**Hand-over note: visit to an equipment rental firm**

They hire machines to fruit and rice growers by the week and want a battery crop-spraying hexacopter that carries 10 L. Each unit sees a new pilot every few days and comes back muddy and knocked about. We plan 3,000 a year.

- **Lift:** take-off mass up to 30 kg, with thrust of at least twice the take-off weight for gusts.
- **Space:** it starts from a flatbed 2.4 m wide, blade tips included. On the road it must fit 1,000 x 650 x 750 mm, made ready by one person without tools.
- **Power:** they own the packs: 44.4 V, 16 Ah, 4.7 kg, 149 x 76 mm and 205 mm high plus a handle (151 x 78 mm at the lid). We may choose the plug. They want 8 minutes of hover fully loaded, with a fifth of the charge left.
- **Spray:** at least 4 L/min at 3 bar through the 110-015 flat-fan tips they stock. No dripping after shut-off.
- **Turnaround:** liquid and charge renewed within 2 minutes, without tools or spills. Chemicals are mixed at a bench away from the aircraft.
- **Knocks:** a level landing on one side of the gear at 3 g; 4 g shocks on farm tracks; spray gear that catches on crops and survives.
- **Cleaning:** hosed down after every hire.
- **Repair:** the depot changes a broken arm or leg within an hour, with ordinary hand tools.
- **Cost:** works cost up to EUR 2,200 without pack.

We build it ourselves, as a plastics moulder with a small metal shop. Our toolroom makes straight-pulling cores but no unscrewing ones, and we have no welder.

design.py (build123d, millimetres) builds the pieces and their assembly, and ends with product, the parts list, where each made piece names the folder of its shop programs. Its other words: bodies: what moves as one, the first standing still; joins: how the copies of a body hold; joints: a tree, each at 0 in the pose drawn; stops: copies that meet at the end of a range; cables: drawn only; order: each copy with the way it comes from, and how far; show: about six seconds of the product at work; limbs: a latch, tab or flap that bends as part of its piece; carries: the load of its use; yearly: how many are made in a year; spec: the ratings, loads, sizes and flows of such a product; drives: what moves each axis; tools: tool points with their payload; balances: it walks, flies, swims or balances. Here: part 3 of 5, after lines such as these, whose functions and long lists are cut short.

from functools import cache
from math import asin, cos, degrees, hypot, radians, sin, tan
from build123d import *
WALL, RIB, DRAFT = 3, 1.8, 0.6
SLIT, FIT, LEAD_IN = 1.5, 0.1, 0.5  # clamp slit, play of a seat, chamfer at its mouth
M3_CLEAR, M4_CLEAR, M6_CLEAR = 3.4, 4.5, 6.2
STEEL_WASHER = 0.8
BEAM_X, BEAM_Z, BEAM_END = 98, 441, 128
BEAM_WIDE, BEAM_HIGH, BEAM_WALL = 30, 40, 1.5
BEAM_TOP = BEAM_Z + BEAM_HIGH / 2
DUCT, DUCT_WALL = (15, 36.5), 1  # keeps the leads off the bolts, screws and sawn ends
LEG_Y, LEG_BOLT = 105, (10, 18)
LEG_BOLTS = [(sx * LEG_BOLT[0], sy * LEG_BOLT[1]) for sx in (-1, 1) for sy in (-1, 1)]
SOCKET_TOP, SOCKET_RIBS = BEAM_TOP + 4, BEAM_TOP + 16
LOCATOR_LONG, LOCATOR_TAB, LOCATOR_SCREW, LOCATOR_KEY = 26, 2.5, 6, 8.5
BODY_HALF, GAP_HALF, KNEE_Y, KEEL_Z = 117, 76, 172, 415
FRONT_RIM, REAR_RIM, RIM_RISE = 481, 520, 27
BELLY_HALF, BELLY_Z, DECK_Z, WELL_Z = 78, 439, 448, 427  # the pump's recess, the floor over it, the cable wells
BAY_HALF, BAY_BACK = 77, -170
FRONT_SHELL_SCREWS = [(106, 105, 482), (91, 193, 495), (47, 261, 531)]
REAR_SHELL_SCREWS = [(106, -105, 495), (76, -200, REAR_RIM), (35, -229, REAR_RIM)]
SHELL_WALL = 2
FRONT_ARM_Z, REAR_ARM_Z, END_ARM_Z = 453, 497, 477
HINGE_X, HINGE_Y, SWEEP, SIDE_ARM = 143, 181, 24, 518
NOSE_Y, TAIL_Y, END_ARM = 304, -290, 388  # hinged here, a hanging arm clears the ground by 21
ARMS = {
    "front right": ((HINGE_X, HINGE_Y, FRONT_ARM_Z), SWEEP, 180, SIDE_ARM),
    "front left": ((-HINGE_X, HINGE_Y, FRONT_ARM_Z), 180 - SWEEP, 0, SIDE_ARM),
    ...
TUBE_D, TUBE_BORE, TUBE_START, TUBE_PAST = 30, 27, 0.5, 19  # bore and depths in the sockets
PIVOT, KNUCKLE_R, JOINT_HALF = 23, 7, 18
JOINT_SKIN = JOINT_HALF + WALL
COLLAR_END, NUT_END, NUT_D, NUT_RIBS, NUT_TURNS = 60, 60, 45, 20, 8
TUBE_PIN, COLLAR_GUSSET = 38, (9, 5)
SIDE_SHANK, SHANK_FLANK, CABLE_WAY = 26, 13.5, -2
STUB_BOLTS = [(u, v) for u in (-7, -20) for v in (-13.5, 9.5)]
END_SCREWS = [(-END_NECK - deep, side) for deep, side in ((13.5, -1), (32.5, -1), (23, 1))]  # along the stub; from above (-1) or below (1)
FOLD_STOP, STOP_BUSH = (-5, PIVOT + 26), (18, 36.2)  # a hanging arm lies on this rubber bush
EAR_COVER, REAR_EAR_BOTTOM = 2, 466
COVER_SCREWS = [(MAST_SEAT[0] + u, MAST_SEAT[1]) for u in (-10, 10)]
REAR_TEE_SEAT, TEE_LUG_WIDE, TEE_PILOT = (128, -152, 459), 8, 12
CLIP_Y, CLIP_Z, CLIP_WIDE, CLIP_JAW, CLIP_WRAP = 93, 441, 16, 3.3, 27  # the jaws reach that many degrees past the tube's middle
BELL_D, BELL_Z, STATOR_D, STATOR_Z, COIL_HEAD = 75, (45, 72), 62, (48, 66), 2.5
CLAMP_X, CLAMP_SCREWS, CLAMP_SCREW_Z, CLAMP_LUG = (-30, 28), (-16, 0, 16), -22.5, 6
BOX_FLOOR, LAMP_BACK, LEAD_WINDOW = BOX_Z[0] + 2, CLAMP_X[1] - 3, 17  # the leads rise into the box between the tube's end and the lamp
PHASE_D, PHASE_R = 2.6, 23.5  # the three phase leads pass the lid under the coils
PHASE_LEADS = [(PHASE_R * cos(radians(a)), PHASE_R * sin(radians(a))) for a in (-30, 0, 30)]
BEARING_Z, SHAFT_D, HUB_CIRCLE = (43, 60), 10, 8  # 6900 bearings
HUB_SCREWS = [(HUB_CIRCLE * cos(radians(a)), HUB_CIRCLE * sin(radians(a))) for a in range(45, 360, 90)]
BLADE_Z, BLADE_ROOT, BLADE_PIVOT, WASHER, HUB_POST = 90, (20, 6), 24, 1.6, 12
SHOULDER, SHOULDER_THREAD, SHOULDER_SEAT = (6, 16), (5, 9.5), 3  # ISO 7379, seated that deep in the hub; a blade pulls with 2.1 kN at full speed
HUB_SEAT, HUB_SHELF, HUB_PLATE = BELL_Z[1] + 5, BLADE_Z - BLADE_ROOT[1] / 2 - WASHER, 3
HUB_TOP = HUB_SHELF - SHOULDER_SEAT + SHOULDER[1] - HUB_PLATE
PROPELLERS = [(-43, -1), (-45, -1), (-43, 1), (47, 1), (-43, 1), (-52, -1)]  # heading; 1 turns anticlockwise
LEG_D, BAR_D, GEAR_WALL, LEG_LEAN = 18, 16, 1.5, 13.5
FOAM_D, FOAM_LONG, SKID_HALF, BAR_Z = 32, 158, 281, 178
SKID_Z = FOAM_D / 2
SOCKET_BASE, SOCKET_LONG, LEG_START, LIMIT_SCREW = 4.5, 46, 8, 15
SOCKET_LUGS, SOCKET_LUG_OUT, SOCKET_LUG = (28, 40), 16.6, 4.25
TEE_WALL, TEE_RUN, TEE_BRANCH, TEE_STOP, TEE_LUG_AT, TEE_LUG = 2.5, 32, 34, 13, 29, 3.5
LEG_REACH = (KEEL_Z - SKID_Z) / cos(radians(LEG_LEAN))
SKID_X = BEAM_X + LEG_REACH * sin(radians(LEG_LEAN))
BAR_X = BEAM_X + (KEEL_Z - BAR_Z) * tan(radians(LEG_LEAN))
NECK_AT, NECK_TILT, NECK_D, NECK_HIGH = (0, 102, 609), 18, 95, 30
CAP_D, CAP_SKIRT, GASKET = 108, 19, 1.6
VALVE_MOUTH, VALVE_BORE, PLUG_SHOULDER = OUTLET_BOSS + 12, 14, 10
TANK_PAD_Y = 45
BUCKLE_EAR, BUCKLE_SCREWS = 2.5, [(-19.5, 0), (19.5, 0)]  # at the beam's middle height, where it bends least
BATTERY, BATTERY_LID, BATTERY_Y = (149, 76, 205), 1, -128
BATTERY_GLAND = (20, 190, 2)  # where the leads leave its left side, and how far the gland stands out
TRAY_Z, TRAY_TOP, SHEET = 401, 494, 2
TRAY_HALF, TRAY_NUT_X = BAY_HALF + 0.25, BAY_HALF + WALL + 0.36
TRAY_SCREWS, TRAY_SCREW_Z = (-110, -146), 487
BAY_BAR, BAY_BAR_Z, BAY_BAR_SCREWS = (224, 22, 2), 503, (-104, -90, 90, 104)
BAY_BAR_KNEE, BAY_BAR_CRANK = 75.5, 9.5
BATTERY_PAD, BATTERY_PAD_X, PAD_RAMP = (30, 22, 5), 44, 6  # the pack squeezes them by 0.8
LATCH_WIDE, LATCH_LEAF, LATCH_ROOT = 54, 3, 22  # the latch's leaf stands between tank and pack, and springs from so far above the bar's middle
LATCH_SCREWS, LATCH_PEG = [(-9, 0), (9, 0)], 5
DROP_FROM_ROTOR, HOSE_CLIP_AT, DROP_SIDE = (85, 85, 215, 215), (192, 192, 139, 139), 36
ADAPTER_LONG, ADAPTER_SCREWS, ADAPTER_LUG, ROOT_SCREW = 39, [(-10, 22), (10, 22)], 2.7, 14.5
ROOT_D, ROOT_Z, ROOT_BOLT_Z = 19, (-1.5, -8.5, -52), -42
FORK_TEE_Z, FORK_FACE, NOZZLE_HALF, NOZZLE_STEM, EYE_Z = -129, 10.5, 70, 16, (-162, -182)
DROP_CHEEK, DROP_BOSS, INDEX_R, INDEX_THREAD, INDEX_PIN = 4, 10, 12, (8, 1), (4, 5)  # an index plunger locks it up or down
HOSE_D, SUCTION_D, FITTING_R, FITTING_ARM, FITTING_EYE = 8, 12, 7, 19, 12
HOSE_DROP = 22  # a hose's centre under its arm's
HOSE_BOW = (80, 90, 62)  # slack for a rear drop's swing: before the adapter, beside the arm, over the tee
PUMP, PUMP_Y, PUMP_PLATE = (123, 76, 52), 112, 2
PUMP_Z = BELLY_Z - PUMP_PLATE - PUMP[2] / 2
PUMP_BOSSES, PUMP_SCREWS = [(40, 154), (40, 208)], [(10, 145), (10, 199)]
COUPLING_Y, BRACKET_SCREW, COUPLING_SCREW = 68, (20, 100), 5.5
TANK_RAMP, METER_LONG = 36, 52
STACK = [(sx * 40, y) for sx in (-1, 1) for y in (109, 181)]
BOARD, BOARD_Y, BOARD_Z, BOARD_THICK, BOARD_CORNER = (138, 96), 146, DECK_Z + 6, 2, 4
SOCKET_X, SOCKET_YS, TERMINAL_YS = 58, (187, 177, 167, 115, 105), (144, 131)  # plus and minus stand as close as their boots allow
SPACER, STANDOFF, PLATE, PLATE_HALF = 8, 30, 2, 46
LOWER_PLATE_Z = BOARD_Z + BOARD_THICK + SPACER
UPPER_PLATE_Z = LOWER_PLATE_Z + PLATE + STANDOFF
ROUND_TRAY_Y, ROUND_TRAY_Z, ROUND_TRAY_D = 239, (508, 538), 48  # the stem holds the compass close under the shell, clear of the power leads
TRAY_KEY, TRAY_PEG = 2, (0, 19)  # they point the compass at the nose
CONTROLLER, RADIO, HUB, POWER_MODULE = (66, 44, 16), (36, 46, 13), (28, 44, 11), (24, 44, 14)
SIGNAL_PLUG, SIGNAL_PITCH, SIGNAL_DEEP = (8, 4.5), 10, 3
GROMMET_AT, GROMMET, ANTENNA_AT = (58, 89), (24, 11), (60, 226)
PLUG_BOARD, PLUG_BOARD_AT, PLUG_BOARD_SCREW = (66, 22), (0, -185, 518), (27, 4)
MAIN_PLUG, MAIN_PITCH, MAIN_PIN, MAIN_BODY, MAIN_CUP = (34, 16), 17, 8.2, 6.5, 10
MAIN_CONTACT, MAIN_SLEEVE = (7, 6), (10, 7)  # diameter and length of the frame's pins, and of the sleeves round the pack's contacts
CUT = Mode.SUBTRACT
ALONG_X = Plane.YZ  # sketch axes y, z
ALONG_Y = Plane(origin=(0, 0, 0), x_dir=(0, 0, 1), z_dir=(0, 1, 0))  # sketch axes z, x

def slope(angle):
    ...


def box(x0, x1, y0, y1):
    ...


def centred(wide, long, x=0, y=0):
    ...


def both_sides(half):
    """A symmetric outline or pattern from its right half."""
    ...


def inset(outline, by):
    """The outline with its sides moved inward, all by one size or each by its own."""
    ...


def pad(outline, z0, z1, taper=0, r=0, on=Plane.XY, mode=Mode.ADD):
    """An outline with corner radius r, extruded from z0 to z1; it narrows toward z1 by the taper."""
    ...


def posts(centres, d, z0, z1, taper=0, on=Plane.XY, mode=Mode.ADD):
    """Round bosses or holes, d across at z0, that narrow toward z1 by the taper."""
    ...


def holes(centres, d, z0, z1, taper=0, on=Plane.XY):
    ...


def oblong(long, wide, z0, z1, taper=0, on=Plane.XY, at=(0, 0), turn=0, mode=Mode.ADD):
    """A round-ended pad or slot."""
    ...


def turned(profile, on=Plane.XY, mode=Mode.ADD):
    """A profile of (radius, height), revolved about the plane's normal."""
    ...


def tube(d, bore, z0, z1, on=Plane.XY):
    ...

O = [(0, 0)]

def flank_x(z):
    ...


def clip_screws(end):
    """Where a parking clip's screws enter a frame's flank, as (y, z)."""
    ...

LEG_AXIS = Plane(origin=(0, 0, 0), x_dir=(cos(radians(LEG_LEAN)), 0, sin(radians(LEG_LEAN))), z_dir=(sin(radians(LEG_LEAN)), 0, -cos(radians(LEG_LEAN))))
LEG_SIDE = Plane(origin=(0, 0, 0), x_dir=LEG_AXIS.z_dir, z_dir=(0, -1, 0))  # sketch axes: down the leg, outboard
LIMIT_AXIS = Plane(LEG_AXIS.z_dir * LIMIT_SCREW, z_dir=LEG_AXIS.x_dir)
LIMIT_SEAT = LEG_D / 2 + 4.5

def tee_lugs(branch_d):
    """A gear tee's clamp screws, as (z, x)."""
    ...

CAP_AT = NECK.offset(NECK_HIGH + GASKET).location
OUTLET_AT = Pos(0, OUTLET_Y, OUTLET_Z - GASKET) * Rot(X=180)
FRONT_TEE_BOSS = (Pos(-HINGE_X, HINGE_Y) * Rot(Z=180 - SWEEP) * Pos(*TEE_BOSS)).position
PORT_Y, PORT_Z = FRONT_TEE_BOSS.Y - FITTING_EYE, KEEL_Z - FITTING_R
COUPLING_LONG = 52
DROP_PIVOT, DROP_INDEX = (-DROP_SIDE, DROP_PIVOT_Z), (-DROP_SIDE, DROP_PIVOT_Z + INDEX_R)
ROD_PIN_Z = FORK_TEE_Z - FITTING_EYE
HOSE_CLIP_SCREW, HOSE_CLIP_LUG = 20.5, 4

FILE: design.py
# ---------------------------------------------------------------- electronics
SOCKET_SPOTS = [(side * SOCKET_X, y) for side in (1, -1) for y in SOCKET_YS]
TERMINAL_SPOTS = [(side * SOCKET_X, y) for side in (-1, 1) for y in TERMINAL_YS]
XT60, XT60_PITCH, XT60_PIN, INLINE_HALF = (16, 8.2), 7.2, 4.5, 11
TERMINAL, TERMINAL_PITCH, TERMINAL_PIN = (10, 9), 2.54, 1.7  # sixteen pins on the 0.1 inch grid
TERMINAL_PINS = [(TERMINAL_PITCH * (i - 1.5), TERMINAL_PITCH * (j - 1.5)) for i in range(4) for j in range(4)]
LUG_BARREL, LUG_HIGH = 10, 12


def make_distribution_board():
    with BuildPart() as board:
        pad(centred(*BOARD, 0, BOARD_Y), 0, BOARD_THICK, r=BOARD_CORNER)
        holes(STACK, 3.2, 0, BOARD_THICK)
        holes([(x + side * XT60_PITCH / 2, y) for x, y in SOCKET_SPOTS for side in (1, -1)], XT60_PIN, 0, BOARD_THICK)
        holes([(x + dx, y + dy) for x, y in TERMINAL_SPOTS for dx, dy in TERMINAL_PINS], TERMINAL_PIN, 0, BOARD_THICK)
    return board.part


def make_plug_board():
    with BuildPart() as board:
        pad(centred(*PLUG_BOARD), 0, BOARD_THICK, r=BOARD_CORNER)
        holes(both_sides([PLUG_BOARD_SCREW]), 3.2, 0, BOARD_THICK)
        holes(both_sides([(MAIN_PITCH / 2, 0)]), MAIN_PIN, 0, BOARD_THICK)
    return board.part


def keyed(wide, deep):
    """A two-pole plug's outline: two cut corners at the minus pole key it."""
    x, y, cut = wide / 2, deep / 2, deep / 3.2
    return [(x, y), (cut - x, y), (-x, y - cut), (-x, cut - y), (cut - x, -y), (x, -y)]


def power_socket(size, pitch, pin, high, tail=1):
    poles = both_sides([(pitch / 2, 0)])
    with BuildPart() as socket:
        pad(keyed(*size), 0, high)
        pad(inset(keyed(*size), 1), high, high + 7)
        posts(poles, pin - 0.2, 0, -BOARD_THICK - tail)
        holes(poles, size[1] / 2.4, high + 7, high)
    return socket.part


def power_plug(size, pitch, high):
    with BuildPart() as plug:
        pad(keyed(*size), 0, high)
        pad(inset(keyed(*size), 1), 0, 7, mode=CUT)
        posts(both_sides([(pitch / 2, 0)]), size[1] / 2.4 + 0.03, 7, 1)
    return plug.part

def make_xt60_socket():
    return power_socket(XT60, XT60_PITCH, XT60_PIN, 8)


def make_xt60_plug():
    return power_plug(XT60, XT60_PITCH, 16)


def make_xt60_cap():
    with BuildPart() as cap:
        pad(keyed(*XT60), 0, 8.5)
        pad(inset(keyed(*XT60), 1.02), 0, 7, mode=CUT)
    return cap.part


def make_inline_plug():
    """A mated XT60 pair in a lead."""
    with BuildPart() as pair:
        pad(keyed(*XT60), -INLINE_HALF, INLINE_HALF)
    return pair.part


MAIN_POLES = both_sides([(MAIN_PITCH / 2, 0)])


def make_battery_socket():
    """It has the pins, which are dead when unplugged. Each ends under the board in a solder cup for two main wires."""
    with BuildPart() as socket:
        add(power_socket(MAIN_PLUG, MAIN_PITCH, MAIN_PIN, MAIN_BODY, MAIN_CUP))
        holes(MAIN_POLES, MAIN_SLEEVE[0] + 2 * FIT, MAIN_BODY, MAIN_BODY + MAIN_SLEEVE[1])
        posts(MAIN_POLES, MAIN_CONTACT[0] + 0.03, MAIN_BODY, MAIN_BODY + MAIN_CONTACT[1])
    return socket.part


def make_socket_gasket():
    """3 mm foam, which the shell squeezes by a third."""
    with BuildPart() as foam:
        pad(inset(centred(*MAIN_PLUG), -3), 0, 3, r=3)
        pad(keyed(*MAIN_PLUG), 0, 3, mode=CUT)
    return foam.part


def make_battery_plug():
    """Its live contacts are female, and lie sunk in insulating sleeves."""
    with BuildPart() as plug:
        add(power_plug(MAIN_PLUG, MAIN_PITCH, 26))
        posts(MAIN_POLES, MAIN_SLEEVE[0], 0, MAIN_SLEEVE[1])
        holes(MAIN_POLES, MAIN_CONTACT[0], 0, MAIN_SLEEVE[1])
        for z in range(13, 26, 4):  # ribs for finger and thumb
            pad(centred(MAIN_PLUG[0] + 2, 5.5), z - 1, z + 1)
    return plug.part


def make_terminal():
    with BuildPart() as terminal:
        pad(centred(TERMINAL[0], TERMINAL[0]), 0, TERMINAL[1])
        with Locations(*TERMINAL_PINS):
            Box(1.1, 1.1, BOARD_THICK + 1, align=(Align.CENTER, Align.CENTER, Align.MAX))
        holes(O, 4, 1, TERMINAL[1])
    return terminal.part


def make_ring_lug():
    """Its barrel is bent up."""
    with BuildPart() as lug:
        oblong(LUG_BARREL + 9, 9, 0, 1.2, at=(LUG_BARREL / 2, 0))
        posts([(LUG_BARREL, 0)], 7.5, 1.2, LUG_HIGH)
        holes(O, 4.3, 0, 1.2)
    return lug.part


def make_terminal_boot():
    """Grips the square terminal, covers screw and lug, and keeps the lug from turning; z = 0 is the lug's underside."""
    half = TERMINAL[0] / 2 - 0.3
    room = box(-half, LUG_BARREL + half, -half, half)
    with BuildPart() as boot:
        pad(inset(room, -1.3), -TERMINAL[1], 5.3, r=2)
        posts([(LUG_BARREL, 0)], 10, 5.3, LUG_HIGH + 4)
        pad(room, -TERMINAL[1], 4, mode=CUT)
        holes([(LUG_BARREL, 0)], 7, 4, LUG_HIGH + 4)
    return boot.part


def standoff(long):
    with BuildPart() as part:
        with BuildSketch():
            RegularPolygon(2.5, 6, major_radius=False)
        extrude(amount=long)
        posts(O, 3, 0, -7)
        holes(O, 3, long, long - 6.5)
    return part.part


def make_short_standoff():
    return standoff(SPACER)


def make_long_standoff():
    return standoff(STANDOFF)


LOWER_PLATE = both_sides([(PLATE_HALF, 82), (PLATE_HALF, 196), (36, 202)])
UPPER_PLATE = box(-PLATE_HALF, PLATE_HALF, 103, 187)
PLATE_CORNER = 4


def electronics_plate(outline):
    with BuildPart() as plate:
        pad(outline, 0, PLATE, r=PLATE_CORNER)
        holes(STACK, M3_CLEAR, 0, PLATE)
    return plate.part


def make_lower_plate():
    return electronics_plate(LOWER_PLATE)


def make_upper_plate():
    return electronics_plate(UPPER_PLATE)


def make_round_tray():
    high, r = ROUND_TRAY_Z[1] - ROUND_TRAY_Z[0], ROUND_TRAY_D / 2
    with BuildPart() as tray:
        turned([(M3_CLEAR / 2, 0), (5.2, 0), (5.6, high - 3), (6.6, high - 2), (r, high - 2), (r - 0.1, high), (3.7, high), (3.3, 2), (M3_CLEAR / 2, 2)])
        posts([TRAY_PEG], 3, high, high + 2, 5)
        pad(box(-TRAY_KEY / 2 - 0.05, TRAY_KEY / 2 + 0.05, -7, -3.9), 0, 1.8, mode=CUT)
    return tray.part


def ports(size, count, end):
    """A row of sockets in a module's front (end = 1) or rear (-1) face, from left to right; z points out."""
    return [Plane((SIGNAL_PITCH * (k - (count - 1) / 2), end * size[1] / 2, size[2] / 2), x_dir=(1, 0, 0), z_dir=(0, end, 0)) for k in range(count)]


MODULE_PORTS = {"Flight controller": ports(CONTROLLER, 6, 1) + ports(CONTROLLER, 5, -1), "Power module": ports(POWER_MODULE, 1, 1),
                "Radio receiver": ports(RADIO, 1, -1), "CAN hub": ports(HUB, 1, -1) + ports(HUB, 1, 1)}
COAX_JACKS, COAX_OUT = both_sides([(10, RADIO[2] / 2)]), 5


def module(size, sockets):
    """A cased module with keyed sockets."""
    with BuildPart() as case:
        pad(centred(*size[:2]), 0, size[2], r=3)
        chamfer(case.edges().group_by(Axis.Z)[-1], 1)
        for socket in sockets:
            pad(keyed(*SIGNAL_PLUG), 0, -SIGNAL_DEEP, on=socket, mode=CUT)
    return case.part


def make_signal_plug():
    with BuildPart() as plug:
        pad(inset(keyed(*SIGNAL_PLUG), -0.01), -SIGNAL_DEEP, SIGNAL_DEEP)
    return plug.part


def make_inline_signal_plug():
    """A mated pair in a lead."""
    with BuildPart() as pair:
        pad(keyed(*SIGNAL_PLUG), -2 * SIGNAL_DEEP, 2 * SIGNAL_DEEP)
    return pair.part


def make_flight_controller():
    return module(CONTROLLER, MODULE_PORTS["Flight controller"])


def make_power_module():
    return module(POWER_MODULE, MODULE_PORTS["Power module"])


def make_radio_receiver():
    with BuildPart() as radio:
        add(module(RADIO, MODULE_PORTS["Radio receiver"]))
        posts([(z, x) for x, z in COAX_JACKS], 5, RADIO[1] / 2, RADIO[1] / 2 + COAX_OUT, on=ALONG_Y)
    return radio.part


def make_can_hub():
    return module(HUB, MODULE_PORTS["CAN hub"])


def make_satellite_receiver():
    with BuildPart() as puck:
        posts(O, ROUND_TRAY_D, 0, 12)
        fillet(puck.edges().sort_by(Axis.Z)[-1], 5)
        holes([TRAY_PEG], 3 + FIT, 0, 2.5)
        posts([(4, 0)], 6, 2 - ROUND_TRAY_D / 2, -3 - ROUND_TRAY_D / 2, on=ALONG_Y)  # its lead's gland
    return puck.part


ANTENNA_KNUCKLE = -52


def make_antenna_base():
    """Its collar bears under the floor, z = 0."""
    with BuildPart() as base:
        turned([(0, 9), (3, 9), (3, 0), (5.5, 0), (5.5, -8), (3.5, -10), (3.5, ANTENNA_KNUCKLE + 8), (2, ANTENNA_KNUCKLE + 5), (2, ANTENNA_KNUCKLE), (0, ANTENNA_KNUCKLE)])
        with Locations((0, 0, ANTENNA_KNUCKLE)):
            Sphere(4, mode=CUT)
    return base.part


def make_antenna_whip():
    with BuildPart() as whip:
        Sphere(4)
        turned([(0, 0), (2, 0), (2, -6), (3.8, -9), (3, -52), (0, -52)])
    return whip.part


def make_grommet():
    long, wide = GROMMET
    with BuildPart() as grommet:
        oblong(long, wide, -WALL, 0)
        oblong(long + 3, wide + 3, 0, 2, 10)
        oblong(long + 2, wide + 2, -WALL, -WALL - 2, 30)
        holes(both_sides([(6, 0)]), 6.2, -6, 3)
    return grommet.part


# ---------------------------------------------------------------- standard parts
def hexagon(across, z0, z1, mode=Mode.ADD):
    with BuildSketch(Plane.XY.offset(z0)) as flats:
        RegularPolygon(across / 2, 6, major_radius=False)
    extrude(flats.sketch, z1 - z0, mode=mode)


@cache
def cap_screw(d, long):
    r, key = {3: (2.75, 2.5), 4: (3.5, 3)}[d]
    with BuildPart() as screw:
        turned([(0, -long), (d / 2 - 0.4, -long), (d / 2, 0.4 - long), (d / 2, 0), (r, 0), (r, d - 0.3), (r - 0.3, d), (0, d)])
        hexagon(key, d, 0.45 * d, CUT)
    return screw.part


@cache
def button_screw(d, long):
    r, key = {3: (2.85, 2), 4: (3.8, 2.5), 6: (5.25, 4)}[d]
    with BuildPart() as screw:
        turned([(0, -long), (d / 2 - 0.4, -long), (d / 2, 0.4 - long), (d / 2, 0), (r, 0), (r, 0.08 * d), (0.85 * r, 0.28 * d), (0.48 * r, 0.55 * d), (0, 0.55 * d)])
        hexagon(key, 0.55 * d, 0.22 * d, CUT)
    return screw.part


@cache
def countersunk_screw(d, long):
    with BuildPart() as screw:
        turned([(0, -long), (d / 2 - 0.3, -long), (d / 2, 0.3 - long), (d / 2, -0.62 * d), (1.12 * d, 0), (0, 0)])
        hexagon(2, 0, -1.3, CUT)
    return screw.part


def make_blade_bolt():
    """Its shoulder bottoms in the hub's counterbore, so that the spring alone sets the blade's friction."""
    (d, long), (thread_d, thread_long) = SHOULDER, SHOULDER_THREAD
    with BuildPart() as screw:
        turned([(0, 0), (5, 0), (5, 4), (4.5, 4.5), (0, 4.5)])
        posts(O, d, 0, -long)
        posts(O, thread_d, -long, -long - thread_long)
        hexagon(3, 4.5, 2, CUT)
    return screw.part


@cache
def tapping_screw(d, long):
    with BuildPart() as screw:
        turned([(0, -long), (0.1 * d, -long), (d / 2, 0.8 * d - long), (d / 2, 0), (0.95 * d, 0), (0.95 * d, 0.48 * d), (0.62 * d, 0.83 * d), (0, 0.83 * d)])
        for wide, deep in ((d, 0.7), (0.7, d)):
            pad(centred(wide, deep), 0.83 * d, 0.4 * d, mode=CUT)
    return screw.part


@cache
def nut(d, locking=False):
    across, high, locked = {3: (5.5, 2.4, 4), 4: (7, 3.2, 5), 6: (10, 5.2, 7)}[d]
    with BuildPart() as part:
        hexagon(across, 0, high)
        if locking:
            posts(O, 0.94 * across, high, locked, 15)
        holes(O, d, 0, locked)
    return part.part


@cache
def ring(outside, bore, z0, z1):
    with BuildPart() as part:
        tube(outside, bore, z0, z1)
    return part.part


# ---------------------------------------------------------------- where the copies stand
def seat(point, out):
    """A fastener's place: its bearing face at the point, its head toward `out`."""
    return Plane(point, z_dir=out).location


def each(places, *spots):
    return [place * spot for place in places for spot in spots]


def on_ears(spots, z, arms=range(4), flip=False):
    """Places on the side hinges' ears, from (along the arm, toward the pivot)."""
    return [ARM_AT[k] * Pos(u, HAND[k] * v, z) * Rot(X=180 * flip) for k in arms for u, v in spots]


FLIP, HERE, SIDES = Rot(X=180), [Location()], [Location(), Rot(Z=180)]
HAND = [-1 if roll == 180 else 1 for _, _, roll, _ in ARMS.values()]
ARM_AT = [Pos(hinge) * Rot(Z=heading) for hinge, heading, _, _ in ARMS.values()]
JOINT_AT = [at * Rot(X=arm[2]) for at, arm in zip(ARM_AT, ARMS.values())]
DRIVE_AT = [at * Pos(X=arm[3]) for at, arm in zip(ARM_AT, ARMS.values())]
ROTOR_AT = [Pos(at.position) * Rot(Z=heading) for at, (heading, _) in zip(DRIVE_AT, PROPELLERS)]
BLADE_AT = each(ROTOR_AT, *(side * Pos(BLADE_PIVOT, 0, BLADE_Z) for side in SIDES))
BLADE_SENSE = [sense for _, sense in PROPELLERS for _ in SIDES]
ADAPTER_AT = [ARM_AT[k] * Pos(X=SIDE_ARM - back) * Rot(Z=90 - 90 * HAND[k]) for k, back in enumerate(DROP_FROM_ROTOR)]
ROOT_AT = each(ADAPTER_AT, Pos(Y=-DROP_SIDE))
PLUNGER_AT = each(ADAPTER_AT[2:], seat((0, *DROP_INDEX), (-1, 0, 0)))
LUG_AT = [Plane((side * REAR_TEE_SEAT[0], *REAR_TEE_SEAT[1:]), x_dir=(0, -side, 0), z_dir=(side, 0, 0)).location for side in (-1, 1)]  # y points down
FORK_TEE_AT = each(ROOT_AT, Pos(0, FORK_FACE + FITTING_R, FORK_TEE_Z) * Rot(X=90))
NOZZLE_AT = each(ROOT_AT, *(side * Pos(NOZZLE_HALF, 0, EYE_Z[1]) for side in SIDES))
HOSE_CLIP_PLACES = [at * Pos(X=u) for at, u in zip(ARM_AT, HOSE_CLIP_AT)]
LEG_SOCKET_AT = each(SIDES, Pos(BEAM_X, LEG_Y, KEEL_Z), Pos(BEAM_X, -LEG_Y, KEEL_Z))
UNDER_SOCKETS = each(LEG_SOCKET_AT, *(Pos(x, y, -SOCKET_BASE - 0.02) * FLIP for x, y in LEG_BOLTS))
OVER_BEAMS = each(LEG_SOCKET_AT, *(Pos(x, y, SOCKET_TOP - KEEL_Z) for x, y in LEG_BOLTS))
UNDER_ROOTS = each(ROOT_AT, *(Pos(x, 0, ROOT_Z[1]) * FLIP for x in (ROOT_SCREW, -ROOT_SCREW)))
BAR_TEE_AT = each(SIDES, *(Pos(BAR_X, y, BAR_Z) * Rot(Z=180) for y in (LEG_Y, -LEG_Y)))
BAR_LUGS_AT = [at * Rot(X=turn) for at, turn in zip(BAR_TEE_AT, (180, 0, 180, 0))]  # heads outward
FOOT_TEE_AT = each(LEG_SOCKET_AT, Plane(LEG_AXIS.z_dir * LEG_REACH, x_dir=-LEG_AXIS.z_dir, z_dir=(0, 1, 0)).location)
SKID_AT = each(SIDES, Plane((SKID_X, 0, SKID_Z), x_dir=LEG_AXIS.x_dir, z_dir=(0, 1, 0)).location)
SKID_ENDS = each(SKID_AT, Pos(Z=SKID_HALF), FLIP * Pos(Z=SKID_HALF))
BAY_BAR_AT = Plane((0, -GAP_HALF - (REAR_RIM - BAY_BAR_Z) * slope(DRAFT), BAY_BAR_Z), x_dir=(1, 0, 0), z_dir=(0, 1, -slope(DRAFT))).location
LATCH_AT = BAY_BAR_AT * Pos(Z=BAY_BAR[2] - BAY_BAR_CRANK) * Rot(X=90)
BAY_BACK_AT = Plane((0, BAY_BACK - (REAR_RIM - BAY_BAR_Z) * slope(DRAFT), BAY_BAR_Z), x_dir=(1, 0, 0), z_dir=(0, 1, -slope(DRAFT))).location
BOARD_TOP, PLUG_BOARD_TOP = BOARD_Z + BOARD_THICK, Pos(PLUG_BOARD_AT) * Pos(Z=BOARD_THICK)
PLUGGED = {"front right": 2, "front left": 7, "rear left": 8, "rear right": 3, "nose": 6, "tail": 4, "pump": 9, "power module": 5}
SPARE_SOCKETS = [k for k in range(len(SOCKET_SPOTS)) if k not in PLUGGED.values()]
SHELL_SCREWS = both_sides(FRONT_SHELL_SCREWS) + both_sides(REAR_SHELL_SCREWS)
ACROSS = seat((0, 0, 0), (0, 1, 0))  # a fastener along y, head toward +y
MODULE_AT = {"Flight controller": Pos(0, 148, LOWER_PLATE_Z + PLATE), "Power module": Pos(0, 96, LOWER_PLATE_Z + PLATE) * Rot(Z=-90),
             "Radio receiver": Pos(20, 142, UPPER_PLATE_Z + PLATE), "CAN hub": Pos(-20, 142, UPPER_PLATE_Z + PLATE)}
PORT_AT = dict(zip(
    ["front left", "rear left", "nose", "tail", "rear right", "front right", "pump", "CAN", "SBUS", "flow meter", "supply", "power module", "radio", "hub in", "hub out"],
    [MODULE_AT[name] * port.location for name, row in MODULE_PORTS.items() for port in row]))
XT60_AT = [Pos(x, y, BOARD_TOP) * Rot(Z=180 * (x < 0)) for x, y in SOCKET_SPOTS]  # plus is outboard in both rows, so that their fields oppose at the compass
RING_LUG_AT = [Pos(x, y, BOARD_TOP + TERMINAL[1]) * Rot(Z=180 * (x < 0)) for x, y in TERMINAL_SPOTS]  # plus, minus on each side

PLACES = {
    "Front frame": HERE,
    "Rear frame": HERE,
    "Side beam": each(SIDES, Pos(BEAM_X, 0, BEAM_Z)),
    "Beam duct": each(SIDES, Pos(BEAM_X, 0, BEAM_TOP - BEAM_HIGH + BEAM_WALL + DUCT[1] / 2)),
    "Front shell": HERE,
    "Shell seal": HERE,
    "Rear shell": HERE,
    "Front shell insert": [Pos(at) for at in SHELL_SCREWS[:6]],
    "Rear shell insert": [Pos(at) for at in SHELL_SCREWS[6:]],
    "Shell screw": [Pos(x, y, z + SHELL_WALL) for x, y, z in SHELL_SCREWS],
    "Right ear cover": on_ears(O, FRONT_RIM - EAR_COVER - FRONT_ARM_Z, [0]),
    "Left ear cover": on_ears(O, FRONT_RIM - EAR_COVER - FRONT_ARM_Z, [1]),
    "Cover screw": on_ears(COVER_SCREWS, FRONT_RIM + 1 - FRONT_ARM_Z, [0, 1]),
    "Front clip": [Pos(Y=CLIP_Y) * side for side in SIDES],
    "Rear clip": [Pos(Y=-CLIP_Y) * side for side in SIDES],
    "Clip screw": [seat((side * (flank_x(z) + WALL + 0.02), y, z), (side, 0, 0)) for side in (1, -1) for end in (1, -1) for y, z in clip_screws(end)],
    "Tank locator": each(SIDES, Pos(BEAM_X - BEAM_WIDE / 2, 0, BEAM_Z)),
    "Locator screw": each(each(SIDES, Pos(BEAM_X - BEAM_WIDE / 2 + LOCATOR_SCREW, 0, BEAM_Z)), *(way * Pos(Z=BEAM_HIGH / 2 + LOCATOR_TAB + 0.02) for way in (Location(), FLIP))),
    "Tank pad": each(SIDES, *(Pos(BEAM_X, y, BEAM_TOP) * FLIP for y in (TANK_PAD_Y, -TANK_PAD_Y))),
    "Strap buckle": each(SIDES, Pos(BEAM_X + BEAM_WIDE / 2, 0, BEAM_Z)),
    "Buckle screw": [seat((side * (BEAM_X + BEAM_WIDE / 2 + BUCKLE_EAR), y, BEAM_Z + z), (side, 0, 0)) for side in (1, -1) for y, z in BUCKLE_SCREWS],
    "Tank strap": HERE,
    "Battery tray": [Pos(0, BATTERY_Y, TRAY_Z)],
    "Tray screw": [seat((side * (TRAY_HALF - SHEET), y, TRAY_SCREW_Z), (-side, 0, 0)) for side in (1, -1) for y in TRAY_SCREWS],
    "Tray nut": [seat((side * TRAY_NUT_X, y, TRAY_SCREW_Z), (side, 0, 0)) for side in (1, -1) for y in TRAY_SCREWS],
    "Bay bar": [BAY_BAR_AT],
    "Bay bar screw": [BAY_BAR_AT * Pos(x, 0, BAY_BAR[2]) for x in BAY_BAR_SCREWS],
    "Bay bar nut": [BAY_BAR_AT * Pos(x, 0, -WALL) * FLIP for x in BAY_BAR_SCREWS],
    "Battery latch": [LATCH_AT],
    "Latch screw": [LATCH_AT * Pos(x, -BAY_BAR[2], z) * ACROSS * FLIP for x, z in LATCH_SCREWS],
    "Latch nut": [LATCH_AT * Pos(x, LATCH_LEAF - abs(x) * slope(DRAFT), z) * ACROSS for x, z in LATCH_SCREWS],
    "Battery pad": each([BAY_BAR_AT * Pos(Z=-BAY_BAR_CRANK) * FLIP, BAY_BACK_AT], Pos(X=BATTERY_PAD_X), Pos(X=-BATTERY_PAD_X)),
    "Battery": [Pos(0, BATTERY_Y, TRAY_Z + SHEET)],
    "Side stub": JOINT_AT[:4],
    "Stub bolt": on_ears(STUB_BOLTS, JOINT_SKIN),
    "Stub nut": on_ears(STUB_BOLTS, -JOINT_SKIN, flip=True),
    "End stub": JOINT_AT[4:],
    "Stub insert": each(JOINT_AT[4:], *(seat((u, side * (JOINT_HALF - 0.4), 0), (0, side, 0)) for u, side in END_SCREWS)),
    "Stub screw": each(JOINT_AT[4:], *(seat((u, side * JOINT_SKIN, 0), (0, side, 0)) for u, side in END_SCREWS)),
    "Pivot bolt": on_ears([(0, PIVOT)], JOINT_SKIN) + each(JOINT_AT[4:], Pos(0, PIVOT, JOINT_SKIN)),
    "Pivot nut": on_ears([(0, PIVOT)], -JOINT_SKIN, flip=True) + each(JOINT_AT[4:], Pos(0, PIVOT, -JOINT_SKIN) * FLIP),
    "Stop bush": each(JOINT_AT[4:], Pos(FOLD_STOP)),
    "Stop bolt": each(JOINT_AT[4:], Pos(*FOLD_STOP, JOINT_SKIN)),
    "Stop nut": each(JOINT_AT[4:], Pos(*FOLD_STOP, -JOINT_SKIN) * FLIP),
    "Hinge end": JOINT_AT,
    "Tube pin": each(JOINT_AT, Pos(TUBE_PIN, TUBE_BORE / 2 - 0.1) * ACROSS),
    "Sleeve nut": each(JOINT_AT, ALONG_X.location),
    "Side arm tube": JOINT_AT[:4],
    "End arm tube": JOINT_AT[4:],
    "Drive mount": DRIVE_AT,
    "Drive clamp screw": each(DRIVE_AT, *(Pos(x, CLAMP_LUG, CLAMP_SCREW_Z) * ACROSS for x in CLAMP_SCREWS)),
    "Motor controller": DRIVE_AT,
    "Motor base": DRIVE_AT,
    "Motor stator": DRIVE_AT,
    "Motor bearing": each(DRIVE_AT, *(Pos(Z=z) for z in BEARING_Z)),
    "Motor rotor": ROTOR_AT,
    "Red lamp": [DRIVE_AT[k] for k in (0, 1, 4)],
    "Green lamp": [DRIVE_AT[k] for k in (2, 3, 5)],
    "Propeller hub": ROTOR_AT,
    "Hub screw": each(ROTOR_AT, *(Pos(x, y, HUB_SEAT) for x, y in HUB_SCREWS)),
    "Hub plate": ROTOR_AT,
    "Clockwise blade": [at for at, sense in zip(BLADE_AT, BLADE_SENSE) if sense < 0],
    "Anticlockwise blade": [at for at, sense in zip(BLADE_AT, BLADE_SENSE) if sense > 0],
    "Blade washer": each(BLADE_AT, Pos(Z=-BLADE_ROOT[1] / 2 - WASHER), Pos(Z=BLADE_ROOT[1] / 2)),
    "Blade spring": each(BLADE_AT, Pos(Z=BLADE_ROOT[1] / 2 + WASHER)),
    "Blade bolt": each(BLADE_AT, Pos(Z=HUB_TOP + HUB_PLATE - BLADE_Z)),
    "Leg socket": LEG_SOCKET_AT,
    "Socket washer": UNDER_SOCKETS + OVER_BEAMS,
    "Socket bolt": each(UNDER_SOCKETS, Pos(Z=STEEL_WASHER)),
    "Socket nut": each(OVER_BEAMS, Pos(Z=STEEL_WASHER)),
    "Leg clamp screw": each(LEG_SOCKET_AT, *(LEG_SIDE.location * Pos(s, SOCKET_LUG_OUT, SOCKET_LUG) for s in SOCKET_LUGS)),
    "Leg clamp nut": each(LEG_SOCKET_AT, *(LEG_SIDE.location * Pos(s, SOCKET_LUG_OUT, -SOCKET_LUG) * FLIP for s in SOCKET_LUGS)),
    "Limit insert": each(LEG_SOCKET_AT, LIMIT_AXIS.offset(LIMIT_SEAT).location),
    "Limit screw": each(LEG_SOCKET_AT, LIMIT_AXIS.offset(LIMIT_SEAT).location),
    "Leg": each(LEG_SOCKET_AT, LEG_AXIS.offset(LEG_START).location),
    "Crossbar tee": BAR_TEE_AT,
    "Crossbar screw": each(BAR_LUGS_AT, *(Pos(x, TEE_LUG, z) * ACROSS for z, x in tee_lugs(BAR_D))),
    "Crossbar nut": each(BAR_LUGS_AT, *(Pos(x, -TEE_LUG, z) * ACROSS * FLIP for z, x in tee_lugs(BAR_D))),
    "Crossbar": [seat((0, y, BAR_Z), (1, 0, 0)) for y in (LEG_Y, -LEG_Y)],
    "Foot tee": FOOT_TEE_AT,
    "Foot screw": each(FOOT_TEE_AT, *(Pos(x, TEE_LUG, z) * ACROSS for z, x in tee_lugs(LEG_D))),
    "Foot nut": each(FOOT_TEE_AT, *(Pos(x, -TEE_LUG, z) * ACROSS * FLIP for z, x in tee_lugs(LEG_D))),
    "Skid insert": each(FOOT_TEE_AT, Pos(Y=LIMIT_SEAT) * ACROSS),
    "Skid screw": each(FOOT_TEE_AT, Pos(Y=LIMIT_SEAT) * ACROSS),
    "Skid": SKID_AT,
    "Skid sleeve": SKID_ENDS,
    "Skid plug": SKID_ENDS,
    "Tank": HERE,
    "Filler cap": [CAP_AT],
    "Filler gasket": [CAP_AT],
    "Breather": [CAP_AT],
    "Outlet cap": [OUTLET_AT],
    "Outlet gasket": [OUTLET_AT],
    "Strainer": [OUTLET_AT],
    "Outlet valve": [OUTLET_AT],
    "Hose plug": [OUTLET_AT * Pos(Z=VALVE_MOUTH + PLUG_SHOULDER) * FLIP * Rot(Z=90)],
    "Flow meter": [Pos(0, COUPLING_Y, BELLY_Z - WALL - COUPLING_LONG)],
    "Elbow": [Plane((PUMP[1] / 2 + 11, PORT_Y, PORT_Z), x_dir=(0, -1, 0), z_dir=(-1, 0, 0)).location],
    "Coupling bracket": [Pos(0, COUPLING_Y, BELLY_Z)],
    "Bracket screw": [Pos(x, y, BELLY_Z - WALL) * FLIP for x, y in both_sides([BRACKET_SCREW])],
    "Coupling": [Pos(0, COUPLING_Y, BELLY_Z - WALL)],
    "Coupling screw": [Pos(x, COUPLING_Y, BELLY_Z) for x in (COUPLING_SCREW, -COUPLING_SCREW)],
    "Pump": [Pos(0, PUMP_Y, PUMP_Z)],
    "Pump rotor": [Pos(0, PUMP_Y, PUMP_Z)],
    "Pump mount": [Pos(Z=BELLY_Z - PUMP_PLATE)],
    "Pump screw": [Pos(x, y, BELLY_Z) for x, y in both_sides(PUMP_SCREWS)],
    "Mount screw": [Pos(x, y, BELLY_Z - PUMP_PLATE) * FLIP for x, y in both_sides(PUMP_BOSSES)],
    "Hose tee": [*FORK_TEE_AT, Pos(-PUMP[1] / 2 - 10, PORT_Y, PORT_Z), Pos(FRONT_TEE_BOSS.X, PORT_Y, PORT_Z) * Rot(Z=180),
                 LUG_AT[0] * Pos(0, FITTING_EYE, FITTING_R)],
    "Tee screw": [Pos(FRONT_TEE_BOSS.X, FRONT_TEE_BOSS.Y, KEEL_Z - 2 * FITTING_R) * FLIP, LUG_AT[0] * Pos(Z=2 * FITTING_R)],
    "Hose saddle": LUG_AT[1:],
    "Saddle screw": [LUG_AT[1] * Pos(Z=1.5)],
    "Hose clip": HOSE_CLIP_PLACES,
    "Hose clip screw": each(HOSE_CLIP_PLACES, Pos(0, HOSE_CLIP_SCREW, HOSE_CLIP_LUG)),
    "Drop adapter": ADAPTER_AT[:2],
    "Folding adapter": ADAPTER_AT[2:],
    "Drop knuckle": ROOT_AT[2:],
    "Knuckle bolt": each(ADAPTER_AT[2:], seat((DROP_CHEEK + FIT, *DROP_PIVOT), (1, 0, 0))),
    "Knuckle nut": each(ADAPTER_AT[2:], seat((-DROP_BOSS, *DROP_PIVOT), (-1, 0, 0))),
    "Plunger body": PLUNGER_AT,
    "Plunger pin": PLUNGER_AT,
    "Adapter screw": each(ADAPTER_AT, *(Pos(x, y, ADAPTER_LUG) for x, y in ADAPTER_SCREWS)),
    "Adapter nut": each(ADAPTER_AT, *(Pos(x, y, -ADAPTER_LUG) * FLIP for x, y in ADAPTER_SCREWS)),
    "Drop root": ROOT_AT,
    "Root washer": UNDER_ROOTS,
    "Root screw": each(UNDER_ROOTS, Pos(Z=STEEL_WASHER)),
    "Rod bolt": each(ROOT_AT, seat((ROOT_D / 2, 0, ROOT_BOLT_Z), (1, 0, 0))),
    "Rod nut": each(ROOT_AT, seat((-ROOT_D / 2, 0, ROOT_BOLT_Z), (-1, 0, 0))),
    "Drop rod": ROOT_AT,
    "Drop fork": ROOT_AT,
    "Fork bolt": each(ROOT_AT, Pos(0, FORK_FACE + 2 * FITTING_R, ROD_PIN_Z) * ACROSS),
    "Fork nut": each(ROOT_AT, Pos(0, -FORK_FACE, ROD_PIN_Z) * ACROSS * FLIP),
    "Nozzle": NOZZLE_AT,
    "Nozzle cap": NOZZLE_AT,
    "Board insert": [Pos(x, y, BOARD_Z) for x, y in STACK],
    "Distribution board": [Pos(Z=BOARD_Z)],
    "XT60 socket": XT60_AT,
    "XT60 plug": [XT60_AT[k] * Pos(Z=8) for k in PLUGGED.values()],
    "XT60 cap": [XT60_AT[k] * Pos(Z=8) for k in SPARE_SOCKETS],
    "Terminal": [Pos(x, y, BOARD_TOP) for x, y in TERMINAL_SPOTS],
    "Ring lug": RING_LUG_AT,
    "Terminal screw": each(RING_LUG_AT, Pos(Z=1.2)),
    "Red boot": RING_LUG_AT[::2],
    "Black boot": RING_LUG_AT[1::2],
    "Short standoff": [Pos(x, y, BOARD_TOP) for x, y in STACK],
    "Lower plate": [Pos(Z=LOWER_PLATE_Z)],
    "Long standoff": [Pos(x, y, LOWER_PLATE_Z + PLATE) for x, y in STACK],
    "Upper plate": [Pos(Z=UPPER_PLATE_Z)],
    "Plate screw": [Pos(x, y, UPPER_PLATE_Z + PLATE) for x, y in STACK],
    **{name: [at] for name, at in MODULE_AT.items()},
    "Signal plug": list(PORT_AT.values()),
    "Tray insert": [Pos(0, ROUND_TRAY_Y, ROUND_TRAY_Z[0])],
    "Round tray": [Pos(0, ROUND_TRAY_Y, ROUND_TRAY_Z[0])],
    "Round tray screw": [Pos(0, ROUND_TRAY_Y, ROUND_TRAY_Z[0] + 2)],
    "Satellite receiver": [Pos(0, ROUND_TRAY_Y, ROUND_TRAY_Z[1])],
    "Antenna base": [Pos(x, y, DECK_Z - WALL) for x, y in both_sides([ANTENNA_AT])],
    "Antenna whip": [Pos(x, y, DECK_Z - WALL + ANTENNA_KNUCKLE) * Rot(X=fold) for (x, y), fold in zip(both_sides([ANTENNA_AT]), (0, -85))],
    "Antenna nut": [Pos(x, y, DECK_Z) for x, y in both_sides([ANTENNA_AT])],
    "Grommet": [Pos(x, y, DECK_Z) for x, y in both_sides([GROMMET_AT])],
    "Plug board insert": each([Pos(PLUG_BOARD_AT)], *(Pos(at) for at in both_sides([PLUG_BOARD_SCREW]))),
    "Plug board": [Pos(PLUG_BOARD_AT)],
    "Plug board screw": each([PLUG_BOARD_TOP], *(Pos(at) for at in both_sides([PLUG_BOARD_SCREW]))),
    "Battery socket": [PLUG_BOARD_TOP],
    "Socket gasket": [PLUG_BOARD_TOP],
    "Battery plug": [PLUG_BOARD_TOP * Pos(Z=MAIN_BODY)],
    "Inline plug": [Pos(-104, -146, 477) * Rot(Z=90), Pos(104, -146, 477) * Rot(Z=90), Plane((85.5, -168, 470), x_dir=(0, 0, 1), z_dir=(0, -1, 0)).location],
    "Inline signal plug": [Pos(-110.7, -159, 468) * Rot(Z=90), Pos(110.7, -159, 468) * Rot(Z=90), Plane((103, -178, 467), x_dir=(0, 0, 1), z_dir=(0, -1, 0)).location],
}

# ---------------------------------------------------------------- cables and hoses
def spot(place, x=0, y=0, z=0):
    return (place * Pos(x, y, z)).position


def way(place, x=0, y=0, z=0):
    return spot(place, x, y, z) - place.position


def on(body, *points):
    return [(body, Vector(p)) for p in points]


def cable(d, finish, corners, radius=0):
    """A cable along (body, point) corners, each rounded to the radius, or to over three diameters."""
    bodies, points = zip(*corners)
    legs = [b - a for a, b in zip(points, points[1:])]
    wanted = [0, *((radius or 3.3 * d) * slope(a.get_angle(b) / 2) for a, b in zip(legs, legs[1:])), 0]
    room = [min(1, (leg.length - 0.2) / (a + b + 1e-6)) for leg, a, b in zip(legs, wanted, wanted[1:])]
    through = [[bodies[0], points[0], legs[0].normalized()]]
    for k in range(1, len(legs)):
        back, into, out = max(wanted[k] * min(room[k - 1:k + 1]), 0.5), legs[k - 1].normalized(), legs[k].normalized()
        through += [[bodies[k], points[k] - into * back, into], [bodies[k], points[k] + out * back, out]]
    return {"d": d, "finish": finish, "through": [*through, [bodies[-1], points[-1], legs[-1].normalized()]]}


POLES = [(1, "red rubber"), (-1, "black rubber")]
MAIN_D, POWER_D, SIGNAL_D, SIGNAL, HOSE = 6.3, 3.8, 2.2, "white rubber", "#eef0ee rubber"  # 8 AWG, 12 AWG, three cores
TWIST_R, TWIST_STEP = 11, 30  # a third of a turn at each step
NOSE_PAIR, NOSE_BEND, NOSE_TURNS = [(0, 350, END_ARM_Z), (0, 204, END_ARM_Z), (-46, 199, 496)], 26, 4  # from inside the arm to beside its plug
MAIN_BOW = (-141, 505)  # y and z of a bow in one main wire, in the rear frame
PLUG_TOP, LOOP_Z, UNDER_PLATE = BOARD_TOP + 24, 497, UPPER_PLATE_Z - 6


def into_plug(name, pole, high=LOOP_Z):
    x, y, _ = spot(XT60_AT[PLUGGED[name]], pole * XT60_PITCH / 2)
    return [(x, y, z) for z in (high, PLUG_TOP)]


def into_port(name, high=None, out=9):
    """The last corners of a signal lead: down from that height, and into its plug."""
    corner = spot(PORT_AT[name], z=SIGNAL_DEEP + out)
    return [*([(corner.X, corner.Y, high)] if high else []), corner, spot(PORT_AT[name], z=SIGNAL_DEEP)]


def down_arm(k, rise):
    """From the drive's controller through the tube, the hinge and the stub. The three leads lie in a loose twist, which pays out as the arm folds."""
    name, at = list(ARMS)[k], JOINT_AT[k]
    long, up = ARMS[name][3], Vector(0, 0, rise)
    lead = round(2 * rise / XT60_PITCH)
    twist = [spot(ARM_AT[k] * Rot(X=120 * (n + lead)), x, TWIST_R) for n, x in enumerate(range(COLLAR_END, long, TWIST_STEP))]
    window = [spot(DRIVE_AT[k], (TUBE_PAST + LAMP_BACK) / 2, rise, z) for z in (BOX_FLOOR, 0)]
    return on(f"{name} arm", *window, *twist[::-1], spot(at, 20) + up) + on("frame", spot(at, -12, CABLE_WAY * (k < 4)) + up)


def nose_twist(pole):
    """One wire of the nose drive's pair, wound tightly round the signal lead, a quarter turn from corner to corner."""
    path, corners = Wire(FilletPolyline(*NOSE_PAIR, radius=NOSE_BEND).edges()), []
    for n in range(4 * NOSE_TURNS + 1):
        along = n / (4 * NOSE_TURNS)
        aside = (path % along).cross(Vector(0, 0, pole)).normalized() * (POWER_D + SIGNAL_D) / 2
        corners.append(path @ along + aside.rotate(Axis((0, 0, 0), path % along), -90 * n))
    return [("nose arm" if corner.Y > NOSE_Y else "frame", corner) for corner in corners]


def drive_harnesses():
    cables = []
    for k, name in enumerate(ARMS):
        side = -1 if "left" in name else 1
        for pole, colour in POLES:
            step = pole * XT60_PITCH / 2
            arm = down_arm(k, step)
            if name.startswith("front"):
                x, y, z = spot(JOINT_AT[k], -39 + 0.6 * step, CABLE_WAY)
                cables.append(cable(POWER_D, colour, arm + on("frame", (x, y, z + step), (x - side * 2, y, 493 - 0.6 * step), *into_plug(name, pole, LOOP_Z - 0.6 * step))))
            elif name == "nose":  # it passes under the compass, so the pair is twisted from beyond the hinge right up to its plug
                cables.append(cable(POWER_D, colour, arm[:-2] + nose_twist(pole) + on("frame", *into_plug(name, pole, LOOP_Z + 5))))
            elif name == "tail":
                lead, z, y = PLACES["Inline plug"][2], 452 + 0.6 * step, 146 - 0.6 * step
                cables.append(cable(POWER_D, colour, arm + on("frame", (0, -191 + 0.6 * step, 476 + pole), (60, -190 + 0.6 * step, 475.5), spot(lead, step, 0, 23), spot(lead, step, 0, INLINE_HALF))))
                cables.append(cable(POWER_D, colour, on("frame", spot(lead, step, 0, -INLINE_HALF), spot(lead, step, 0, -18), (94, -134, z), (94, y, z),
                                                        (88, y, LOOP_Z + 12), *into_plug(name, pole, LOOP_Z + 12))))
            else:
                lead, z, y = PLACES["Inline plug"][k - 2], 450 + 0.6 * step, 146 - 0.6 * step
                window = spot(JOINT_AT[k], -35, CABLE_WAY) + Vector(0, 0, step)
                cables.append(cable(POWER_D, colour, arm + on("frame", window, spot(lead, step, 0, 30 + step), spot(lead, step, 0, INLINE_HALF))))
                cables.append(cable(POWER_D, colour, on("frame", spot(lead, step, 0, -INLINE_HALF), (side * 102, lead.position.Y + step, z), (side * 102, y, z),
                                                        (side * 100, y, LOOP_Z - 2), *into_plug(name, pole))))
    signals = {
        "front right": [(100, 171, 453), (96, 171, 484), (52, 196, UNDER_PLATE)],
        "front left": [(-100, 171, 453), (-96, 171, 484), (-52, 196, UNDER_PLATE)],
        "rear left": [(-104, -142, 440), (-102, -133, 440), (-102, 154, 440), (-101, 154, 484), (-40, 160, UNDER_PLATE)],
        "rear right": [(104, -142, 440), (102, -133, 440), (102, 154, 440), (101, 154, 484), (40, 160, UNDER_PLATE)],
        "tail": [(102, -140, 435), (102, 157, 435), (101, 152, 487), (40, 157, UNDER_PLATE + 3)],
    }
    inline = dict(zip(("rear left", "rear right", "tail"), PLACES["Inline signal plug"]))
    for k, name in enumerate(ARMS):
        lead = down_arm(k, 0)
        if name in inline:
            at, end = inline[name], 2 * SIGNAL_DEEP
            before = [(0, -196, END_ARM_Z), (60, -195, 474), (76, -192, 466), spot(at, z=15)] if name == "tail" else [spot(at, z=REAR_ARM_Z - at.position.Z)]
            cables.append(cable(SIGNAL_D, SIGNAL, lead + on("frame", *before, spot(at, z=end))))
            lead = on("frame", spot(at, z=-end), spot(at, z=-16 if name == "tail" else -10))
        rest = [(0, 196, END_ARM_Z), *into_port(name)] if name == "nose" else [*signals[name], *into_port(name, UNDER_PLATE + 2 * (k // 2))]
        cables.append(cable(SIGNAL_D, SIGNAL, lead + on("frame", *rest)))
    return cables


def drive_leads():
    """Inside each drive: from the controller to the three phases, and two cores to the lamp."""
    cables = []
    for name, at in zip(ARMS, DRIVE_AT):
        cables += [cable(PHASE_D, "black rubber", on(f"{name} arm", spot(at, x, y, BOX_FLOOR + 2), spot(at, x, y, STATOR_Z[0] - COIL_HEAD))) for x, y in PHASE_LEADS]
        x, y = TUBE_PAST + 2, LEAD_WINDOW / 2 - 1.5
        cables.append(cable(1.2, SIGNAL, on(f"{name} arm", spot(at, x, y, BOX_FLOOR), spot(at, x, y, 4), spot(at, LAMP_BACK, y, 4))))
    return cables


def supply_cables():
    cables = []
    board_y, board_z = PLUG_BOARD_AT[1:]
    plug, pack = PLACES["Battery plug"][0], PLACES["Battery"][0]
    for n, (pole, colour) in enumerate(POLES):
        gland = spot(pack, -BATTERY[0] / 2 - BATTERY_LID - BATTERY_GLAND[2], BATTERY_GLAND[0] - 4 * pole, BATTERY_GLAND[1])
        y, x = board_y + pole * 3.3, -100 + pole * 3.3
        cables.append(cable(MAIN_D, colour, on("battery", gland, (x, gland.Y, gland.Z))
                            + on("battery plug", (x, gland.Y - 4, 546), (x, y, 546), (-44, y, 546), spot(plug, -26, pole * 3.3, 8), spot(plug, -MAIN_PLUG[0] / 2, pole * 3.3, 8))))
        for side, lug in zip((-1, 1), RING_LUG_AT[n::2]):
            x, low, z, turn = pole * MAIN_PITCH / 2, 485.5 - 3.5 * pole, 437.5 - 3.5 * pole, 169 + 9 * pole
            # The cups lie off the middle. The left minus wire makes up for it in a bow: both poles then share alike between the beams, and no current circles the tank.
            descent = [(-186, MAIN_BOW[1]), MAIN_BOW, (MAIN_BOW[0], z)] if side == pole == -1 else [(-186, low), (-133 - pole, z)]
            cables.append(cable(MAIN_D, colour, on("frame", (x, board_y, board_z - MAIN_CUP), (x, board_y, low), (side * 40, -196, low), *((side * 95, *at) for at in descent),
                                                   (side * 95, turn, z), (side * 95, turn, 503), spot(lug, LUG_BARREL, 0, 38), spot(lug, LUG_BARREL, 0, LUG_HIGH)), 3 * MAIN_D))
        x, z = -GROMMET_AT[0] + 6 * pole, PORT_AT["power module"].position.Z
        cables.append(cable(2.4, colour, on("frame", (-18, 200 + 2 * pole, PUMP_Z - 17), (-40, 190 + 2 * pole, 370), (-44 + 2 * pole, 130, 300), (x, GROMMET_AT[1], 400),
                                            (x, GROMMET_AT[1], 490 - 1.5 * pole), *into_plug("pump", pole, 490 - 1.5 * pole))))
        cables.append(cable(2, colour, on("frame", (-POWER_MODULE[1] / 2, 96 + 2 * pole, z), (-47 + pole, 96 + 2 * pole, z), (-47 + pole, 180, 490 + pole), *into_plug("power module", pole, 490 + pole))))
    return cables


def data_cables():
    x, y = GROMMET_AT[0] + 6, GROMMET_AT[1] + 1.8
    meter, radio, puck = (PLACES[name][0] for name in ("Flow meter", "Radio receiver", "Satellite receiver"))
    leads = [
        [*into_port("power module", UNDER_PLATE)[::-1], *into_port("supply", UNDER_PLATE)],  # six cores: 5 V and the pack's voltage
        [*into_port("radio", UNDER_PLATE - 1, 17)[::-1], *into_port("SBUS", UNDER_PLATE - 1)],  # five cores: 5 V, SBUS and telemetry
        [*into_port("hub in", UNDER_PLATE - 1, 18)[::-1], *into_port("CAN", UNDER_PLATE - 1)],  # four cores: 5 V and CAN
        [*into_port("hub out", out=20)[::-1], spot(puck, 0, -40, 4), spot(puck, 0, -3 - ROUND_TRAY_D / 2, 4)],  # four cores: 5 V and CAN
        [spot(meter, 0, 14, -20), spot(meter, 0, 26, -20), (x, y, 378), (x, y, UNDER_PLATE + 3), *into_port("flow meter", UNDER_PLATE + 3)],  # three cores: 5 V and pulses
        [(-18, 206, PUMP_Z - 17), (-40, 196, 370), (-47, 128, 298), (-x, y, 400), (-x, y, UNDER_PLATE), (-30, 98, UNDER_PLATE), *into_port("pump", UNDER_PLATE)],
    ]
    coax = [[*(spot(radio, u, RADIO[1] / 2 + out, z) for out in (COAX_OUT, 30)), (*at, radio.position.Z + z), (*at, DECK_Z + 6)] for (u, z), at in zip(COAX_JACKS, both_sides([ANTENNA_AT]))]
    return [cable(d, "black rubber", on("frame", *path)) for d, paths in ((SIGNAL_D, leads), (1.8, coax)) for path in paths]


def hoses():
    outlet, inlet, meter = (PLACES[name][0] for name in ("Hose plug", "Elbow", "Flow meter"))
    pump_tee, front_tee, rear_tee = PLACES["Hose tee"][4:]
    port, saddle = FITTING_ARM, LUG_AT[1] * Pos(0, FITTING_EYE, HOSE_D / 2 + 1.5)
    feeds = [
        [spot(pump_tee, 0, port), spot(pump_tee, 0, 46), (-24, 182, 376), (28, 176, 376), (95, 160, PORT_Z - 3), (170, 160, PORT_Z - 3)],
        [spot(front_tee, port), spot(front_tee, 45)],
        [spot(rear_tee, port), spot(rear_tee, port + 1)],
        [spot(rear_tee, -port), spot(rear_tee, -50), (30, -210, 422), spot(saddle, 50), spot(saddle, -port - 1)],
    ]
    lines = [
        cable(SUCTION_D, "clear", on("hose plug", spot(outlet, 23), (0, COUPLING_Y, outlet.position.Z)) + on("frame", spot(meter, z=-METER_LONG)), 45),
        cable(SUCTION_D, "clear", on("frame", (12, COUPLING_Y, PORT_Z), (inlet.position.X, COUPLING_Y, PORT_Z), spot(inlet, 23))),
        cable(HOSE_D, HOSE, on("frame", spot(pump_tee, -port), spot(front_tee, -port))),
        cable(HOSE_D, HOSE, on("frame", spot(front_tee, 0, port), spot(front_tee, 0, 60), spot(rear_tee, 0, 47), spot(rear_tee, 0, port))),
    ]
    for k, (name, feed) in enumerate(zip(ARMS, feeds)):
        tee, clip, side = FORK_TEE_AT[k], HOSE_CLIP_PLACES[k], -1 if "left" in name else 1
        line = cable(HOSE_D, HOSE, on("frame", *feed), 80 if name.startswith("front") else 35)
        bow, over_tee = [], -FORK_TEE_Z - HOSE_DROP - 2
        if name.startswith("rear"):  # it rises inboard of the parked front arm, and comes down outboard of it
            line["through"].append(["frame", Vector(side * 146, -112, 469), Vector(side * 0.8, 0, 0.6)])
            bow, over_tee = [spot(ADAPTER_AT[k], -HAND[k] * HOSE_BOW[0], -HOSE_BOW[1], -HOSE_DROP)], port + HOSE_BOW[2]
        line["through"] += cable(HOSE_D, HOSE, on(f"{name} arm", *(spot(clip, u, 0, -HOSE_DROP) for u in (-28, 5, 28)), *bow)
                                 + on(f"{name} drop", spot(tee, 0, over_tee), spot(tee, 0, port)), 80)["through"]
        lines.append(line)
        for side, nozzle in zip((1, -1), NOZZLE_AT[2 * k:]):
            lines.append(cable(HOSE_D, HOSE, on(f"{name} drop", spot(tee, side * port), spot(nozzle, 0, 0, FORK_TEE_Z - EYE_Z[1]), spot(nozzle, 0, 0, 20)), 32))
    out, under = CAP_D / 2 + 9, -CAP_SKIRT - 4
    tether = on("tank", spot(CAP_AT, 0, NECK_D / 2, under), spot(CAP_AT, 0, out, under)) + on("filler cap", spot(CAP_AT, 0, out, 6), spot(CAP_AT, 0, 12.5, 6))
    return [*lines, cable(2.5, "black rubber", tether, 12)]


# ---------------------------------------------------------------- bodies, joints, joins and order
def copies(piece, which=None):
    return [f"{piece}-{k + 1}" for k in (range(len(PLACES[piece])) if which is None else which)]


def share(piece, k, among=6):
    """Which copies of a piece belong to the k-th arm, leg or drop."""
    count = len(PLACES[piece]) // among
    return range(k * count, (k + 1) * count)


def shares(pieces, k, among=6):
    return [name for piece in pieces for name in copies(piece, share(piece, k, among))]


def put(piece, travel=30, which=None, along=(0, 0, 1)):
    """Steps that bring copies in along one of their own axes."""
    steps = {}
    for k in range(len(PLACES[piece])) if which is None else which:
        direction = tuple(round(v, 6) + 0 for v in way(PLACES[piece][k], *along))
        steps.setdefault(direction, {"put": [], "from": direction, "travel": travel})["put"].append(f"{piece}-{k + 1}")
    return list(steps.values())


def bring(names, direction, travel):
    return [{"put": names, "from": direction, "travel": travel}]


def screw_on(name, place, turns, lead, travel):
    axis = way(place, z=1)
    return [{"put": [name], "path": [axis * turns * lead, axis * travel], "lead": lead, "at": place.position}]


def group(name, first, steps, direction, travel):
    return [{"group": name, "steps": [{"put": first}, *steps]}, *bring([f"@{name}"], direction, travel)]


UP, DOWN, OUT, BACK = (0, 0, 1), (0, 0, -1), (1, 0, 0), (-1, 0, 0)
TUBES = copies("Side arm tube") + copies("End arm tube")
STUBS = copies("Side stub") + copies("End stub")
LAMPS = ["Red lamp-1", "Red lamp-2", "Green lamp-1", "Green lamp-2", "Red lamp-3", "Green lamp-3"]
CLIPS = ["Rear clip-1", "Rear clip-2", "Front clip-2", "Front clip-1"]
BLADES = [f"{'Anticlockwise' if sense > 0 else 'Clockwise'} blade-{BLADE_SENSE[:k + 1].count(sense)}" for k, sense in enumerate(BLADE_SENSE)]
DRIVE_PARTS = ["Drive mount", "Motor controller", "Motor base", "Motor stator", "Motor bearing"]
ON_SIDE_ARM = ["Hose clip", "Hose clip screw", "Adapter screw", "Adapter nut"]
ADAPTERS = copies("Drop adapter") + copies("Folding adapter")
ON_SHELF = ["Drop root", "Root washer", "Root screw"]
ON_DROP = ["Drop rod", "Rod bolt", "Rod nut", "Drop fork", "Fork bolt", "Fork nut", "Nozzle", "Nozzle cap"]
UNSCREWED, JAW_OPEN, UNCOUPLED, BLADE_PARKED, BATTERY_OUT = 360 * NUT_TURNS, 5, 20, 86, 240
ROTOR_NAMES = [f"{name} rotor" for name in ARMS]
CROSSWISE = {f"{name} rotor": (arm[1] + 270 - heading) % 360 - 180 for (name, arm), (heading, _) in zip(ARMS.items(), PROPELLERS)}

bodies = {"frame": ["Front frame-1"], "pump rotor": ["Pump rotor-1"], "battery": ["Battery-1"], "battery plug": ["Battery plug-1"],
          "tank": ["Tank-1"], "tank strap": ["Tank strap-1"], "outlet cap": ["Outlet cap-1", "Outlet gasket-1", "Strainer-1", "Outlet valve-1"], "hose plug": ["Hose plug-1"],
          "filler cap": ["Filler cap-1", "Filler gasket-1", "Breather-1"]}
